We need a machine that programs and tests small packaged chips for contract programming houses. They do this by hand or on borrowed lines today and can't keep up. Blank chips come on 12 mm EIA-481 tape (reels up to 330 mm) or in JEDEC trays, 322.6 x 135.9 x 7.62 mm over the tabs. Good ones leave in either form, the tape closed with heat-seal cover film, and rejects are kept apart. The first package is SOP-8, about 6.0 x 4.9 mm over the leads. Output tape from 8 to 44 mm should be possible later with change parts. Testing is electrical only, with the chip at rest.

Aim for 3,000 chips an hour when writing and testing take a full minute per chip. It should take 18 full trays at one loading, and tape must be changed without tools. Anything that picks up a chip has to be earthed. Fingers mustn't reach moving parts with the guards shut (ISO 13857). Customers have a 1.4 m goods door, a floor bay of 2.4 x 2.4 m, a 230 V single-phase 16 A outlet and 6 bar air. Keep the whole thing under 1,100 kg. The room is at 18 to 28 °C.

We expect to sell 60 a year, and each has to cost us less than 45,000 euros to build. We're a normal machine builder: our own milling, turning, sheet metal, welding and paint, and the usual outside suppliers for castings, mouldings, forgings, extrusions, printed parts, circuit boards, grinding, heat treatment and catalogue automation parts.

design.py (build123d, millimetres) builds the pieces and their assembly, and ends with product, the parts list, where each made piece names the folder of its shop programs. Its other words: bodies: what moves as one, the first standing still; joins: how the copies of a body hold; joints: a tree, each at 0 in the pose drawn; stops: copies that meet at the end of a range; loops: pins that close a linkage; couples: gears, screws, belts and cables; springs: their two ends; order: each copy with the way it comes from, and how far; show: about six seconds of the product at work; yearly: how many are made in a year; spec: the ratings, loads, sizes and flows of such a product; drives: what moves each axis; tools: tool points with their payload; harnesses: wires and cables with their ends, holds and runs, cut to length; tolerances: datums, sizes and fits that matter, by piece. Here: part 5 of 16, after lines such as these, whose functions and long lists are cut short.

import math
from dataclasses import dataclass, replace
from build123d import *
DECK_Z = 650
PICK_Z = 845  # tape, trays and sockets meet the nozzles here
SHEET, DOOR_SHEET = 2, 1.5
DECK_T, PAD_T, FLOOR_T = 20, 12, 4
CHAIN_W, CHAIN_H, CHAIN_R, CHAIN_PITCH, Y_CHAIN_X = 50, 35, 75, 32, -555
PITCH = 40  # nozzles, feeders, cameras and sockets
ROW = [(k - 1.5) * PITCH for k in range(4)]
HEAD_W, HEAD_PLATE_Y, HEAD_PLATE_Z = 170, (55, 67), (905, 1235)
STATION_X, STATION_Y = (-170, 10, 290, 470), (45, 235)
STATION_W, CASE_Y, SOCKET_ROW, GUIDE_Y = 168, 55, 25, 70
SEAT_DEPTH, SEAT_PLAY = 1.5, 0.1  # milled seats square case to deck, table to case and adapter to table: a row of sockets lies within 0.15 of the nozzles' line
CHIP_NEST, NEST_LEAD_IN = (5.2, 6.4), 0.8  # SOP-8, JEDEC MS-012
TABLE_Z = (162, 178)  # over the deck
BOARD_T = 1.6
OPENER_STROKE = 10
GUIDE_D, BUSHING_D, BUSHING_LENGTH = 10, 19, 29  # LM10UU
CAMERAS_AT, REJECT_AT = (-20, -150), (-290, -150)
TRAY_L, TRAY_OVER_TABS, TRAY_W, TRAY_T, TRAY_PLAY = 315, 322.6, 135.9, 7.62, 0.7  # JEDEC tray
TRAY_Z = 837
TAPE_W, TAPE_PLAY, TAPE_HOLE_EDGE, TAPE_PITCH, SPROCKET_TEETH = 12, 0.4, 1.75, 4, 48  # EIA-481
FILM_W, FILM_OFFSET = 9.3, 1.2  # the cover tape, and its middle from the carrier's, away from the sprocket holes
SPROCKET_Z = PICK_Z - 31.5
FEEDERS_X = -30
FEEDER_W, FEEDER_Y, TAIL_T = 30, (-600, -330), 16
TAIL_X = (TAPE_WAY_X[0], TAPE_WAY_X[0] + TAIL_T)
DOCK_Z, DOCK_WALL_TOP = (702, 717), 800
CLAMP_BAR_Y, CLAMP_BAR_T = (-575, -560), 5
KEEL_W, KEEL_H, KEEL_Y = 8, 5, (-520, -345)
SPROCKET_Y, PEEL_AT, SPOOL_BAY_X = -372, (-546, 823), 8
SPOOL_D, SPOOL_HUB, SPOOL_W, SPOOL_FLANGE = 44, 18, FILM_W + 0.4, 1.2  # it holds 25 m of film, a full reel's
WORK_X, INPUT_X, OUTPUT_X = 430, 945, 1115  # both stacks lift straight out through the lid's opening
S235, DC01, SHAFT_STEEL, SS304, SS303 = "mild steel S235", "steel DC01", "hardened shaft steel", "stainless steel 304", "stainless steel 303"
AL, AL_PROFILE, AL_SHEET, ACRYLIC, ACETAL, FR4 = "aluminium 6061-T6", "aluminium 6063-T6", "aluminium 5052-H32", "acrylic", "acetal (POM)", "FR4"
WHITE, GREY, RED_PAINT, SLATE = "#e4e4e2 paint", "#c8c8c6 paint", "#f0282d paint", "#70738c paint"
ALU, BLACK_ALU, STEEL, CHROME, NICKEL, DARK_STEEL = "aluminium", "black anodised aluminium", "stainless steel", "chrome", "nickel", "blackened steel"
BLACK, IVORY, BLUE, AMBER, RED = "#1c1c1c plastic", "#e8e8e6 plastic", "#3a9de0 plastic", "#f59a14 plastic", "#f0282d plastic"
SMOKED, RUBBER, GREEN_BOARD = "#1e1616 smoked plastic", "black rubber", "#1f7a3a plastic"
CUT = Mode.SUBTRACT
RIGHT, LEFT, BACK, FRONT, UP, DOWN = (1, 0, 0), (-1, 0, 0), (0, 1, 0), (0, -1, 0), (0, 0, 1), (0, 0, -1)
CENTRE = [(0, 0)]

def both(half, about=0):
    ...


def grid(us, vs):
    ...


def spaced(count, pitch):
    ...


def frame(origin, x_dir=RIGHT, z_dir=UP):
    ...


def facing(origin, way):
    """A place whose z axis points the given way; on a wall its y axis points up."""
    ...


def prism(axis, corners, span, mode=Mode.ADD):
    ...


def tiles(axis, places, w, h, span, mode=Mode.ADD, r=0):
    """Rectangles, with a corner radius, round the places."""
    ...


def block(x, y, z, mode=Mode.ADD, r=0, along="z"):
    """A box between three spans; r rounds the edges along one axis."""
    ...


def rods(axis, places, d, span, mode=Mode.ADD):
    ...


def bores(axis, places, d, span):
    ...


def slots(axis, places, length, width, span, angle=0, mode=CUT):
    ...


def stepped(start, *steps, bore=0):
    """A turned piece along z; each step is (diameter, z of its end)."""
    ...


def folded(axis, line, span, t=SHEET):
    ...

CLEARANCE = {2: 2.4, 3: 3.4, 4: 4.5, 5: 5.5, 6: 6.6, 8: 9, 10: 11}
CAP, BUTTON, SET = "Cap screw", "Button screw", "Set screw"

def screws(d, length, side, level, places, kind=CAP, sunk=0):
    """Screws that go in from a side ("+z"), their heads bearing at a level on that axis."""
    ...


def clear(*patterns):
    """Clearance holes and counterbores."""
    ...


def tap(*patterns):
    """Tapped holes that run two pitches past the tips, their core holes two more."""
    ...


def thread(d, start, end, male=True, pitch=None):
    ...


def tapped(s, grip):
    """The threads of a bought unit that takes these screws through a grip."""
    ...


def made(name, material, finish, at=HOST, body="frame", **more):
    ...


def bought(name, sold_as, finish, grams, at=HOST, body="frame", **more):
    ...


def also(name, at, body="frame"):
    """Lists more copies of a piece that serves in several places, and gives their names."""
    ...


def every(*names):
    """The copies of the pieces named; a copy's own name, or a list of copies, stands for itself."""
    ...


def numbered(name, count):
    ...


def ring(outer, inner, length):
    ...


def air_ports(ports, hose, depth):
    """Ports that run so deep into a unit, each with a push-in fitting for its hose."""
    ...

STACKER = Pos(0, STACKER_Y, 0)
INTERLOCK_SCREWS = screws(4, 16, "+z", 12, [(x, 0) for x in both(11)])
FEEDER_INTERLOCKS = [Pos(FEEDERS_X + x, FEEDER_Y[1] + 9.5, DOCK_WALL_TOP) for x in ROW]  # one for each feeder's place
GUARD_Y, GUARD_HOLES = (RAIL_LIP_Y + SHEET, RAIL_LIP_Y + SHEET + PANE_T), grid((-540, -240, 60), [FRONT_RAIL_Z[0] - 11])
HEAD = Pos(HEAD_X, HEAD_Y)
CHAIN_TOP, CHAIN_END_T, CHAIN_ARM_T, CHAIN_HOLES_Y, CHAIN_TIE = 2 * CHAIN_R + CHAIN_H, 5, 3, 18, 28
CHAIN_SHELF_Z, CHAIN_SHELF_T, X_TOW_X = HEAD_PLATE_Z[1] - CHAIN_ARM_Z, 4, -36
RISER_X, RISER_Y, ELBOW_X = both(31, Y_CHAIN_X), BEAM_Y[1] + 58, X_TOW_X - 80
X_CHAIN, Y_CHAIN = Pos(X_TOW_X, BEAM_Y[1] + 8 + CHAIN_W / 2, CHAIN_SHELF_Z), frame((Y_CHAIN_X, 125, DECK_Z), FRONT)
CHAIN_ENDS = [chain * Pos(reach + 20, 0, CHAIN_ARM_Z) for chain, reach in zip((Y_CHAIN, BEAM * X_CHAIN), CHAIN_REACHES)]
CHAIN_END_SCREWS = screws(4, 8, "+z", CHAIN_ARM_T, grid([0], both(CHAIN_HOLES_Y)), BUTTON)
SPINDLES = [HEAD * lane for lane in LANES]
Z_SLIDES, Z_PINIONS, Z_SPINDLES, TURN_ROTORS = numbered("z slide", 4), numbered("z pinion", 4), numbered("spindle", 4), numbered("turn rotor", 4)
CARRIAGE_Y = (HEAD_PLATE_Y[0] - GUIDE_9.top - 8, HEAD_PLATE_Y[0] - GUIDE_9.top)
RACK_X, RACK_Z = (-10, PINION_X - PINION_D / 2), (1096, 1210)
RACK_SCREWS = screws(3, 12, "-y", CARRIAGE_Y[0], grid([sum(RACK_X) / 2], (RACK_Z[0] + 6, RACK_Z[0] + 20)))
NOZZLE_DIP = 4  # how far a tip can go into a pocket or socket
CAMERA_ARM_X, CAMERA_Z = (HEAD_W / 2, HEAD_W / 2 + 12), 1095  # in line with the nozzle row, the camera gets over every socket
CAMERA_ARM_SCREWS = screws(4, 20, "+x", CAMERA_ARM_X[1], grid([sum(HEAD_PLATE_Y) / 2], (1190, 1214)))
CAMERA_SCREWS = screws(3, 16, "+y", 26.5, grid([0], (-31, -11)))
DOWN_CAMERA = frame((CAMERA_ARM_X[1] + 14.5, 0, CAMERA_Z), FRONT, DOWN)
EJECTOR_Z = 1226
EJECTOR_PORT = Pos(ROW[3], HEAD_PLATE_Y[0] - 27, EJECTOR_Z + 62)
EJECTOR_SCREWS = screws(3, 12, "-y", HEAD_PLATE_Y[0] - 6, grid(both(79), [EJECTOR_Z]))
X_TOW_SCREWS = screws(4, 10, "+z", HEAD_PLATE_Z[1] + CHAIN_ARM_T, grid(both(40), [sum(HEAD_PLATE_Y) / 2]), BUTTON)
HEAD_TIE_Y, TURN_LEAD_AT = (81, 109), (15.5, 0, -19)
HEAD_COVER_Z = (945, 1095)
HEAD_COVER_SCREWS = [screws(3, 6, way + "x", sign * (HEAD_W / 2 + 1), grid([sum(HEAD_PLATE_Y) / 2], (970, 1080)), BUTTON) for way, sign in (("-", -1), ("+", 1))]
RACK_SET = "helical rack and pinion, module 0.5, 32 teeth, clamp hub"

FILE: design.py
@bought("Z rack", RACK_SET, DARK_STEEL, 42, SPINDLES, Z_SLIDES, threads=tapped(RACK_SCREWS, 8))
def make_z_rack():
    with BuildPart() as p:
        block(RACK_X, (CARRIAGE_Y[1], CARRIAGE_Y[1] + 8), RACK_Z)
        tap(RACK_SCREWS)
    return p.part


@made("Camera arm", AL, ALU, HEAD, "head")
def make_camera_arm():
    back, low = HEAD_PLATE_Y[1], CAMERA_Z + 3
    with BuildPart() as p:
        prism("x", [(back, 1180, 3), (back, 1222, 3), (44, 1222, 10), (-14, low + 45, 10), (-14, low, 3), (14, low, 3), (14, low + 32, 10), (52, 1180, 10)], CAMERA_ARM_X)
        clear(CAMERA_SCREWS.at(DOWN_CAMERA), CAMERA_ARM_SCREWS)
    return p.part


def camera(ring_light):
    """A 29 mm camera behind z = 0 that looks along z."""
    with BuildPart() as p:
        tiles("z", CENTRE, 29, 29, (-42, 0), r=2)
        stepped(0, (25, 6), (28, 55), *([(48, 72)] if ring_light else []))
        bores("z", CENTRE, 22, (52, 72))
        tap(CAMERA_SCREWS)
    return p.part


@bought("Down camera", "1.3 MP GigE camera with lens and ring light, PoE 6 W", DARK_STEEL, 210, HEAD * DOWN_CAMERA, "head", threads=tapped(CAMERA_SCREWS, 12))
def make_down_camera():
    return camera(ring_light=True)


@bought("Ejector manifold", "four vacuum ejectors with valves, filters and sensors, 24 V 6 W", IVORY, 420, HEAD, "head")
def make_ejector_manifold():
    with BuildPart() as p:
        block(both(HEAD_W / 2 - 1), (HEAD_PLATE_Y[0] - 6, HEAD_PLATE_Y[0]), both(8, EJECTOR_Z))
        tiles("y", [(x, EJECTOR_Z + 27) for x in ROW], 16, 70, (HEAD_PLATE_Y[0] - 48, HEAD_PLATE_Y[0] - 6), r=2)
        rods("z", [(x, HEAD_PLATE_Y[0] - 38) for x in ROW], 9, (EJECTOR_Z - 18, EJECTOR_Z))
        bores("z", [(x, HEAD_PLATE_Y[0] - 38) for x in ROW], 2.5, (EJECTOR_Z - 18, EJECTOR_Z))
        tiles("y", grid(ROW, [EJECTOR_Z + 44]), 11, 22, both(1, HEAD_PLATE_Y[0] - 48), CUT, r=1)  # the vacuum switches' displays
        tiles("y", grid(ROW, [EJECTOR_Z + 12 + z for z in spaced(4, 4)]), 10, 1.5, both(3, HEAD_PLATE_Y[0] - 48), CUT)  # silencers
        air_ports([EJECTOR_PORT], 6, 12)
        clear(EJECTOR_SCREWS)
    return p.part


@made("Head cable tray", AL_SHEET, ALU, HEAD, "head")
def make_head_cable_tray():
    """It tows the X chain, and carries the cables along the head."""
    side, front, middle, back, top = HEAD_W / 2, HEAD_PLATE_Y[0], HEAD_TIE_Y[1] + 17, X_CHAIN.position.Y + CHAIN_W / 2 + 9, HEAD_PLATE_Z[1] + CHAIN_ARM_T
    left, right, bend = ELBOW_X - 30, X_TOW_X + 12, 2 * CHAIN_ARM_T
    edge = [(-side, front), (side, front), (side, middle, 4), (right, middle, 8), (right, back - bend), (left + bend, back - bend), (left + bend, 145), (-side, 145, 8)]
    with BuildPart() as p:
        prism("z", edge, (HEAD_PLATE_Z[1], top))
        folded("x", [(back, top - 32), (back, top), (back - 20, top)], (left + bend, right), CHAIN_ARM_T)
        tiles("z", [(X_TOW_X - CHAIN_TIE, X_CHAIN.position.Y)], 16, 36, (HEAD_PLATE_Z[1], top), CUT, r=3)
        tie_slots("Head cable tray")
        clear(X_TOW_SCREWS, CHAIN_END_SCREWS.at(CHAIN_ENDS[1]).seen_from(HEAD))
    return p.part


@made("Head cover", AL_SHEET, WHITE, HEAD, "head")
def make_head_cover():
    side, front = HEAD_W / 2 + 1, -24
    with BuildPart() as p:
        folded("z", [(-side, HEAD_PLATE_Y[1]), (-side, front), (side, front), (side, HEAD_PLATE_Y[1])], HEAD_COVER_Z, 1)
        slots("x", grid(range(-8, 41, 16), range(965, 1080, 22)) + grid(range(0, 33, 16), range(976, 1070, 22)), 12, 3, both(side), 90)
        clear(*HEAD_COVER_SCREWS)
    return p.part


# ================================================================ programmers
STATIONS = [Pos(x, y, DECK_Z) * Rot(Z=turn) for y, turn in zip(STATION_Y, (0, 180)) for x in STATION_X]  # y points to the aisle between the rows
OPENERS = numbered("opener", len(STATIONS))
CASE_WALL, LEDGE_Z, POCKET_Z = 8, 30, TABLE_Z[1] - 8
TABLE_RIMS = (TABLE_Z[0] - SEAT_DEPTH, TABLE_Z[1] + SEAT_DEPTH)
SOCKETS = grid(ROW, both(SOCKET_ROW))
SOCKET_TOP = PICK_Z - DECK_Z
MAIN_BOARD, ADAPTER, RIBBON_X, STACKING_X = (149, 100), (162, 100), 42, 22
POWER_PLUG_AT, NETWORK_PLUG_AT, REED_PLUG_AT = (27, 45), (-13, 40), (8, 30)
CROSS_BAR_Z, PRESS_PLATE_T = (100, 112), 6
GUIDES = [(0, y) for y in both(GUIDE_Y)]
CASE_SCREWS = screws(6, 30, "-z", -DECK_T, grid(both(30), [0]))
MAIN_BOARD_SCREWS = screws(3, 6, "+z", BOARD_T, [(68.5, 42)], BUTTON)
TABLE_SCREWS = screws(4, 20, "+z", TABLE_Z[1] - 4.5, list(zip(both((STATION_W - CASE_WALL) / 2), both(25))), sunk=4.5)
BASE_BOARD_SCREWS = screws(3, 6, "+z", BOARD_T, grid(both(60), [0]), BUTTON)
ADAPTER_SCREWS = screws(3, 6, "+z", BOARD_T, grid(both(76), [0]), BUTTON)
CYLINDER_SCREWS = screws(5, 40, "+z", 34, [(d, d) for d in both(17)])
UNDER_TABLE = facing((0, 0, TABLE_Z[0]), DOWN)
ROD_STUD_D = 10  # the cylinder's rod is screwed into the cross bar with thread lock
ROD_END = screws(5, 20, "+z", 12, CENTRE)  # the screw in the end of a rod or guide bar


def on_stations(*places):
    return [station * place for station in STATIONS for place in places]


def bare_board(w, h, fixing, *holes):
    with BuildPart() as p:
        tiles("z", CENTRE, w, h, (0, BOARD_T), r=2)
        clear(fixing)
        for places, d in holes:
            bores("z", places, d, (0, BOARD_T))
    return p.part


def jack_pegs(at):
    """The holes for the pegs of an RJ45 jack."""
    return grid(both(11.43 / 2, at[0]), at[1:]), 3.25


def case_section():
    """A channel with a slot for the board in each wall."""
    outer, inner, slot = STATION_W / 2, STATION_W / 2 - CASE_WALL, LEDGE_Z + BOARD_T + 0.4
    ledge = [(inner, slot + 3), (inner - 4, slot + 3), (inner - 4, slot), (inner, slot), (inner, LEDGE_Z), (inner - 11, LEDGE_Z), (inner - 11, LEDGE_Z - 6), (inner, LEDGE_Z - 6, 1)]
    half = [(outer, -SEAT_DEPTH, 1), (outer, TABLE_Z[0]), (inner, TABLE_Z[0]), *ledge, (inner, 10, 2)]
    return half + [(-x, *rest) for x, *rest in half[::-1]]


@made("Programmer case", AL_PROFILE, ALU, STATIONS)
def make_programmer_case():
    with BuildPart() as p:
        prism("y", case_section(), both(CASE_Y + 1))
        tiles("x", grid(both(CASE_Y + 1), (-SEAT_DEPTH, TABLE_Z[0])), 2, 2 * (SEAT_DEPTH + 1), both(STATION_W), CUT)  # rebates for the seats in deck and table
        tap(CASE_SCREWS, TABLE_SCREWS, replace(MAIN_BOARD_SCREWS, length=8).at(Pos(Z=LEDGE_Z)))
    return p.part


@made("Programmer board", FR4, GREEN_BOARD, on_stations(Pos(Z=LEDGE_Z)))
def make_programmer_board():
    return bare_board(*MAIN_BOARD, MAIN_BOARD_SCREWS, jack_pegs(NETWORK_PLUG_AT), ([POWER_PLUG_AT], 3))  # the peg of a Micro-Fit header


@made("Socket table", AL, ALU, STATIONS)
def make_socket_table():
    with BuildPart() as p:
        tiles("z", CENTRE, STATION_W + 4, 2 * GUIDE_Y + 28, TABLE_RIMS, r=5)
        tiles("z", CENTRE, STATION_W + 4, 2 * CASE_Y + SEAT_PLAY, (TABLE_RIMS[0], TABLE_Z[0]), CUT)
        tiles("z", CENTRE, STATION_W + 4, ADAPTER[1] + 1.5 * SEAT_PLAY, (TABLE_Z[1], TABLE_RIMS[1]), CUT)
        tiles("z", CENTRE, 140, 86, (POCKET_Z, TABLE_Z[1]), CUT, r=5)
        slots("z", grid(both(RIBBON_X), [0]), 68, 14, TABLE_Z, 90)  # ribbon cables from the programmer board
        bores("z", GUIDES, BUSHING_D, TABLE_RIMS)
        clear(TABLE_SCREWS)
        tap(BASE_BOARD_SCREWS.at(Pos(Z=POCKET_Z)), ADAPTER_SCREWS.at(Pos(Z=TABLE_Z[1])), replace(CYLINDER_SCREWS, length=42).at(UNDER_TABLE))
    return p.part


@made("Base board", FR4, GREEN_BOARD, on_stations(Pos(Z=POCKET_Z)))
def make_base_board():
    return bare_board(134, 80, BASE_BOARD_SCREWS)


@made("Adapter board", FR4, GREEN_BOARD, on_stations(Pos(Z=TABLE_Z[1])))
def make_adapter_board():
    return bare_board(*ADAPTER, ADAPTER_SCREWS)


@bought("Chip socket", "eight-site open-top programming socket for SOP-8, PEI", "#4a3a1e plastic", 110, on_stations(Pos(Z=TABLE_Z[1] + BOARD_T)))
def make_chip_socket():
    height = SOCKET_TOP - TABLE_Z[1] - BOARD_T
    with BuildPart() as p:
        tiles("z", CENTRE, 3 * PITCH + 26, 2 * SOCKET_ROW + 30, (0, 4))
        tiles("z", SOCKETS, 26, 30, (0, height))
        tiles("z", SOCKETS, 12, 14, (height - 1, height), CUT)
        tiles("z", SOCKETS, *CHIP_NEST, (height - NOZZLE_DIP, height), CUT)
        with BuildSketch(Plane.XY.offset(height - 1)), Locations(*SOCKETS):
            Rectangle(*[side + 2 * NEST_LEAD_IN for side in CHIP_NEST])
        extrude(amount=-2 * NEST_LEAD_IN, taper=30, mode=CUT)
    return p.part


OPENER_CYLINDER = "compact air cylinder, bore 32, stroke 10, spring return, male rod end, with reed switch"
OPENER_ROD_END, OPENER_PORT = TABLE_Z[0] - CROSS_BAR_Z[1], facing((12, -22.5, 7), FRONT)


@bought("Opener cylinder", OPENER_CYLINDER, ALU, 150, on_stations(UNDER_TABLE))
def make_opener_cylinder():
    with BuildPart() as p:
        tiles("z", CENTRE, 45, 45, (0, 34), r=4)
        bores("z", CENTRE, 32, (6, 14 + OPENER_STROKE))
        bores("z", CENTRE, 16.1, (6, 34))
        air_ports([OPENER_PORT], 4, 16)
        bores("y", [(12, 13 + OPENER_STROKE)], 2, (-23, 0))  # the spring side breathes
        clear(CYLINDER_SCREWS)
    return p.part


@bought("Opener piston", OPENER_CYLINDER, CHROME, 50, on_stations(UNDER_TABLE), OPENERS, threads=[thread(ROD_STUD_D, OPENER_ROD_END, TABLE_Z[0] - CROSS_BAR_Z[0])])
def make_opener_piston():
    with BuildPart() as p:
        stepped(6 + OPENER_STROKE, (31.9, 14 + OPENER_STROKE), (16, OPENER_ROD_END), (ROD_STUD_D, TABLE_Z[0] - CROSS_BAR_Z[0]))
    return p.part


@bought("Ball bushing", "linear ball bushing LM10UU", STEEL, 30, on_stations(*[Pos(x, y, TABLE_Z[1] - BUSHING_LENGTH) for x, y in GUIDES]))
def make_ball_bushing():
    return ring(BUSHING_D - 0.03, GUIDE_D + 0.01, BUSHING_LENGTH)


OPENER_BUSHINGS = every("Ball bushing")


@made("Opener cross bar", AL, ALU, STATIONS, OPENERS)
def make_opener_cross_bar():
    with BuildPart() as p:
        tiles("z", CENTRE, 25, 2 * GUIDE_Y + 20, CROSS_BAR_Z, r=3)
        bores("z", GUIDES, GUIDE_STUD_D, CROSS_BAR_Z)
        bores("z", CENTRE, ROD_STUD_D, CROSS_BAR_Z)
    return p.part


GUIDE_STUD_D, GUIDE_STUD_L, STUD_RELIEF, PLATE_NUT_H = 6, 13, 3, 6
GUIDE_LENGTH = SOCKET_TOP - CROSS_BAR_Z[1]
GUIDE_STUDS = [thread(GUIDE_STUD_D, -GUIDE_STUD_L, -STUD_RELIEF), thread(GUIDE_STUD_D, GUIDE_LENGTH + STUD_RELIEF, GUIDE_LENGTH + GUIDE_STUD_L)]

@made("Opener guide bar", SHAFT_STEEL, STEEL, on_stations(*[Pos(x, y, CROSS_BAR_Z[1]) for x, y in GUIDES]), OPENERS, threads=GUIDE_STUDS)
def make_opener_guide_bar():
    """One stud is screwed into the cross bar with thread lock; the other takes the pressing plate and its nut."""
    neck = GUIDE_STUD_D - 1.6
    with BuildPart() as p:
        stepped(-GUIDE_STUD_L, (GUIDE_STUD_D, -STUD_RELIEF), (neck, 0), (GUIDE_D, GUIDE_LENGTH), (neck, GUIDE_LENGTH + STUD_RELIEF), (GUIDE_STUD_D, GUIDE_LENGTH + GUIDE_STUD_L))
        rims = p.edges().filter_by(GeomType.CIRCLE).sort_by(Axis.Z)
        chamfer([rims[0], rims[-1], *rims.filter_by(lambda rim: rim.radius > GUIDE_STUD_D / 2 + 1)], 0.5)
    return p.part


@made("Pressing plate", AL, ALU, on_stations(Pos(Z=SOCKET_TOP)), OPENERS)
def make_pressing_plate():
    """With its two knurled nuts off it lifts straight up, and the adapter lies open."""
    with BuildPart() as p:
        tiles("z", CENTRE, STATION_W, 2 * (GUIDE_Y + 12), (0, PRESS_PLATE_T), r=3)
        tiles("z", SOCKETS, 20, 22, (0, PRESS_PLATE_T), CUT, r=3)
        bores("z", GUIDES, CLEARANCE[GUIDE_STUD_D], (0, PRESS_PLATE_T))
    return p.part


@bought("Plate nut", "flat knurled nut M6, DIN 467", STEEL, 17, on_stations(*[Pos(x, y, SOCKET_TOP + PRESS_PLATE_T) for x, y in GUIDES]), OPENERS, threads=[thread(GUIDE_STUD_D, 0, PLATE_NUT_H, male=False)])
def make_plate_nut():
    with BuildPart() as p:
        stepped(0, (16, 1), (24, PLATE_NUT_H), bore=GUIDE_STUD_D)
    return p.part


# ================================================================ upward cameras and reject tray
CAMERAS, REJECT = Pos(*CAMERAS_AT, DECK_Z), Pos(*REJECT_AT, DECK_Z)
CAMERA_STAND_Y, CAMERA_STAND_H, LIGHT_PLUG_AT = (14.5, 26.5), 175, (0, 7)
UP_CAMERAS = [Pos(x, 0, 85) for x in ROW]
CAMERA_STAND_SCREWS = screws(6, 30, "-z", -DECK_T, grid(both(40), [sum(CAMERA_STAND_Y) / 2]))
LIGHT_BOARD_SCREWS = screws(3, 6, "+z", BOARD_T, grid(both(76), [sum(CAMERA_STAND_Y) / 2]), BUTTON)
CAMERA_COVER_SCREWS = [screws(3, 6, way + "x", sign * (STATION_W / 2 + 1), grid([sum(CAMERA_STAND_Y) / 2], [95]), BUTTON) for way, sign in (("-", -1), ("+", 1))]
PILLARS = grid(both(110), [0])
NEST_Z = (TRAY_Z - DECK_Z - 9, TRAY_Z - DECK_Z + 3)
PILLAR_SCREWS = screws(6, 30, "-z", -DECK_T, PILLARS)
NEST_SCREWS = screws(5, 12, "+z", NEST_Z[0] + 3.5, PILLARS, sunk=5.5)


@made("Camera stand", AL, ALU, CAMERAS)
def make_camera_stand():
    with BuildPart() as p:
        block(both(STATION_W / 2), CAMERA_STAND_Y, (0, CAMERA_STAND_H))
        clear(CAMERA_SCREWS.at(*UP_CAMERAS))
        tap(CAMERA_STAND_SCREWS, LIGHT_BOARD_SCREWS.at(Pos(Z=CAMERA_STAND_H)), *CAMERA_COVER_SCREWS)
    return p.part


@bought("Up camera", "1.3 MP GigE camera with lens, PoE 3 W", DARK_STEEL, 150, [CAMERAS * place for place in UP_CAMERAS], threads=tapped(CAMERA_SCREWS, 12))
def make_up_camera():
    return camera(ring_light=False)


@made("Light board", FR4, BLACK, CAMERAS * Pos(Z=CAMERA_STAND_H))
def make_light_board():
    with BuildPart() as p:
        tiles("z", CENTRE, STATION_W - 2, 2 * CAMERA_STAND_Y[1], (0, BOARD_T), r=2)
        bores("z", grid(ROW, [0]), 22, (0, BOARD_T))
        clear(LIGHT_BOARD_SCREWS)
    return p.part


@made("Camera cover", AL_SHEET, WHITE, CAMERAS)
def make_camera_cover():
    side, back = STATION_W / 2 + 1, CAMERA_STAND_Y[1]
    with BuildPart() as p:
        folded("z", [(-side, back), (-side, -back), (side, -back), (side, back)], (0.5, CAMERA_STAND_H - 1), 1)
        clear(*CAMERA_COVER_SCREWS)
    return p.part


@made("Nest pillar", AL, ALU, [REJECT * Pos(*place) for place in PILLARS])
def make_nest_pillar():
    with BuildPart() as p:
        stepped(0, (30, NEST_Z[0]))
        tap(PILLAR_SCREWS.seen_from(Pos(*PILLARS[0])), NEST_SCREWS.seen_from(Pos(*PILLARS[0])))
    return p.part


@made("Reject nest", AL, ALU, REJECT)
def make_reject_nest():
    bay = (TRAY_OVER_TABS + TRAY_PLAY, TRAY_W + TRAY_PLAY)  # tray bay for a JEDEC tray
    with BuildPart() as p:
        tiles("z", CENTRE, 340, 150, NEST_Z, r=5)
        tiles("z", CENTRE, *bay, (TRAY_Z - DECK_Z, NEST_Z[1]), CUT, r=3)
        tiles("z", CENTRE, 170, 100, NEST_Z, CUT, r=10)
        clear(NEST_SCREWS)
    return p.part


@bought("Chip tray", "JEDEC matrix tray 322.6 x 135.9 x 7.62", BLACK, 150, [Pos(*REJECT_AT, TRAY_Z), STACKER * frame((WORK_X, 0, TRAY_Z), BACK)], ["frame", "shuttle"], prop=True)
def make_chip_tray():
    with BuildPart() as p:
        tiles("z", CENTRE, TRAY_L, TRAY_W, (0, TRAY_T), r=2)
        tiles("z", CENTRE, TRAY_OVER_TABS, 92, (0, 2.5))
        tiles("z", grid(range(-143, 144, 22), range(-55, 56, 22)), 17, 17, (TRAY_T - 3, TRAY_T), CUT)
    return p.part


# ================================================================ tape feeders
FEEDER_XS = [FEEDERS_X + x for x in ROW]
FEEDERS = [Pos(X=x) for x in FEEDER_XS]
FEEDER_BODIES, FEED_ROTORS, PEEL_ROTORS = numbered("feeder", 4), numbered("feed rotor", 4), numbered("peel rotor", 4)
DOCK_X, DOCK_Y, DOCK_R = both(92, FEEDERS_X), (-590, FEEDER_Y[1]), 15
DOCK_RISERS, RISER_D, RISER_STUD_D, RISER_STUD_L = grid(both(75, FEEDERS_X), (-490, -355)), 20, 12, 18
KEEL_LENGTH, KEEL_MID = KEEL_Y[1] - KEEL_Y[0], sum(KEEL_Y) / 2
DOCK_SCREWS = screws(5, 20, "+z", DOCK_Z[1] - 6, DOCK_RISERS, sunk=6)
CLAMP_BAR_TOP = DOCK_Z[1] + CLAMP_BAR_T
CLAMP_BAR_SCREWS = screws(4, 12, "+z", CLAMP_BAR_TOP, grid(both(85, FEEDERS_X), [sum(CLAMP_BAR_Y) / 2]))
DOCK_SKIRT_SCREWS = screws(4, 8, "-z", DOCK_Z[0] - DOOR_SHEET, grid(both(PITCH, FEEDERS_X), [GUARD_Y[0] - 10]), BUTTON)
DOCK_WALL_T = 15
FEEDER_SWITCHES = also("Door interlock", FEEDER_INTERLOCKS)
FEEDER_INTERLOCK_SCREWS = replace(INTERLOCK_SCREWS, length=20).at(*FEEDER_INTERLOCKS)
NOSE_Y, FEEDER_TAG_AT, FEEDER_TAG_D, FEEDER_TAG_T = FEEDER_Y[1] - 4, (4, DOCK_WALL_TOP + 6), 8, 4
DOCK_WALL_SCREWS = screws(6, 30, "+y", FEEDER_Y[1] + DOCK_WALL_T, grid(both(PITCH, FEEDERS_X), [sum(DOCK_Z) / 2]))
TONGUE_Y, TONGUE_Z = -570, (735, 795)
FOOT_Y, FOOT_Z, BARRELS_Y = (DOCK_Y[0] - 8.5, DOCK_Y[0] - 0.5), (683, 721), (-627, -613)
FOOT_PIN_AT, FOOT_PIN_D, FOOT_PIN_L = (sum(TAIL_X) / 2, sum(DOCK_Z) / 2), 7, 10
CRADLE_LINE = [(-1066, 450), (-1066, 473, 10), (-985, 473), (-792, 343, 186), (-698, 553)]
CRADLE_EDGE = [(*c[:2], {1: 8.5, 2: 1.5, 3: 186}.get(k, 0)) for k, c in enumerate(CRADLE_LINE)]
CHEEK_UNDERSIDE = [(-693, 535), (-697, 491, 30), (-802, 401, 40), (-938, 401, 30)]
CRADLE_PAD_AT = (-1014, 457)
SPOOL_BAY = (PEEL_AT[0] + SPOOL_D / 2 + 2, PEEL_AT[1] - SPOOL_D / 2 - 2)
SPROCKET_X, FEED_SHAFT_D, FEED_SHAFT_END = TAPE_HOLE_EDGE - TAPE_W / 2, 5, FEEDER_W / 2 - 2
FEED_WHEEL, SPOOL = facing((SPROCKET_X, SPROCKET_Y, SPROCKET_Z), LEFT), facing((FILM_OFFSET + SPOOL_W / 2, *PEEL_AT), LEFT)
LATCH_PIVOT_D, LATCH_BACK, LATCH_STOP_D = 6, 5, 5  # the pawl's back lies so far over its pivot
CONTACT_X, CONTACT_Z, CONTACT_WINDOW = 3, 741, 30
DOCK_BOARD = facing((FEEDERS_X, FEEDER_Y[1] + DOCK_WALL_T, CONTACT_Z), BACK)
DOCK_BOARD_SCREWS = screws(3, 6, "+z", BOARD_T, grid(both(PITCH), [0]), BUTTON)
# A catalogue unit of the placement trade. Those for 8 and 16 mm tape have the same keel, nose, foot and contacts.
TAPE_FEEDER = "electric SMT tape feeder for 12 mm tape, 24 V 12 W, with gear motors of 0.3 N m for feed and peel, clamp lever and holder for reels to 330"


def on_feeders(*places):
    return [feeder * place for feeder in FEEDERS for place in places]
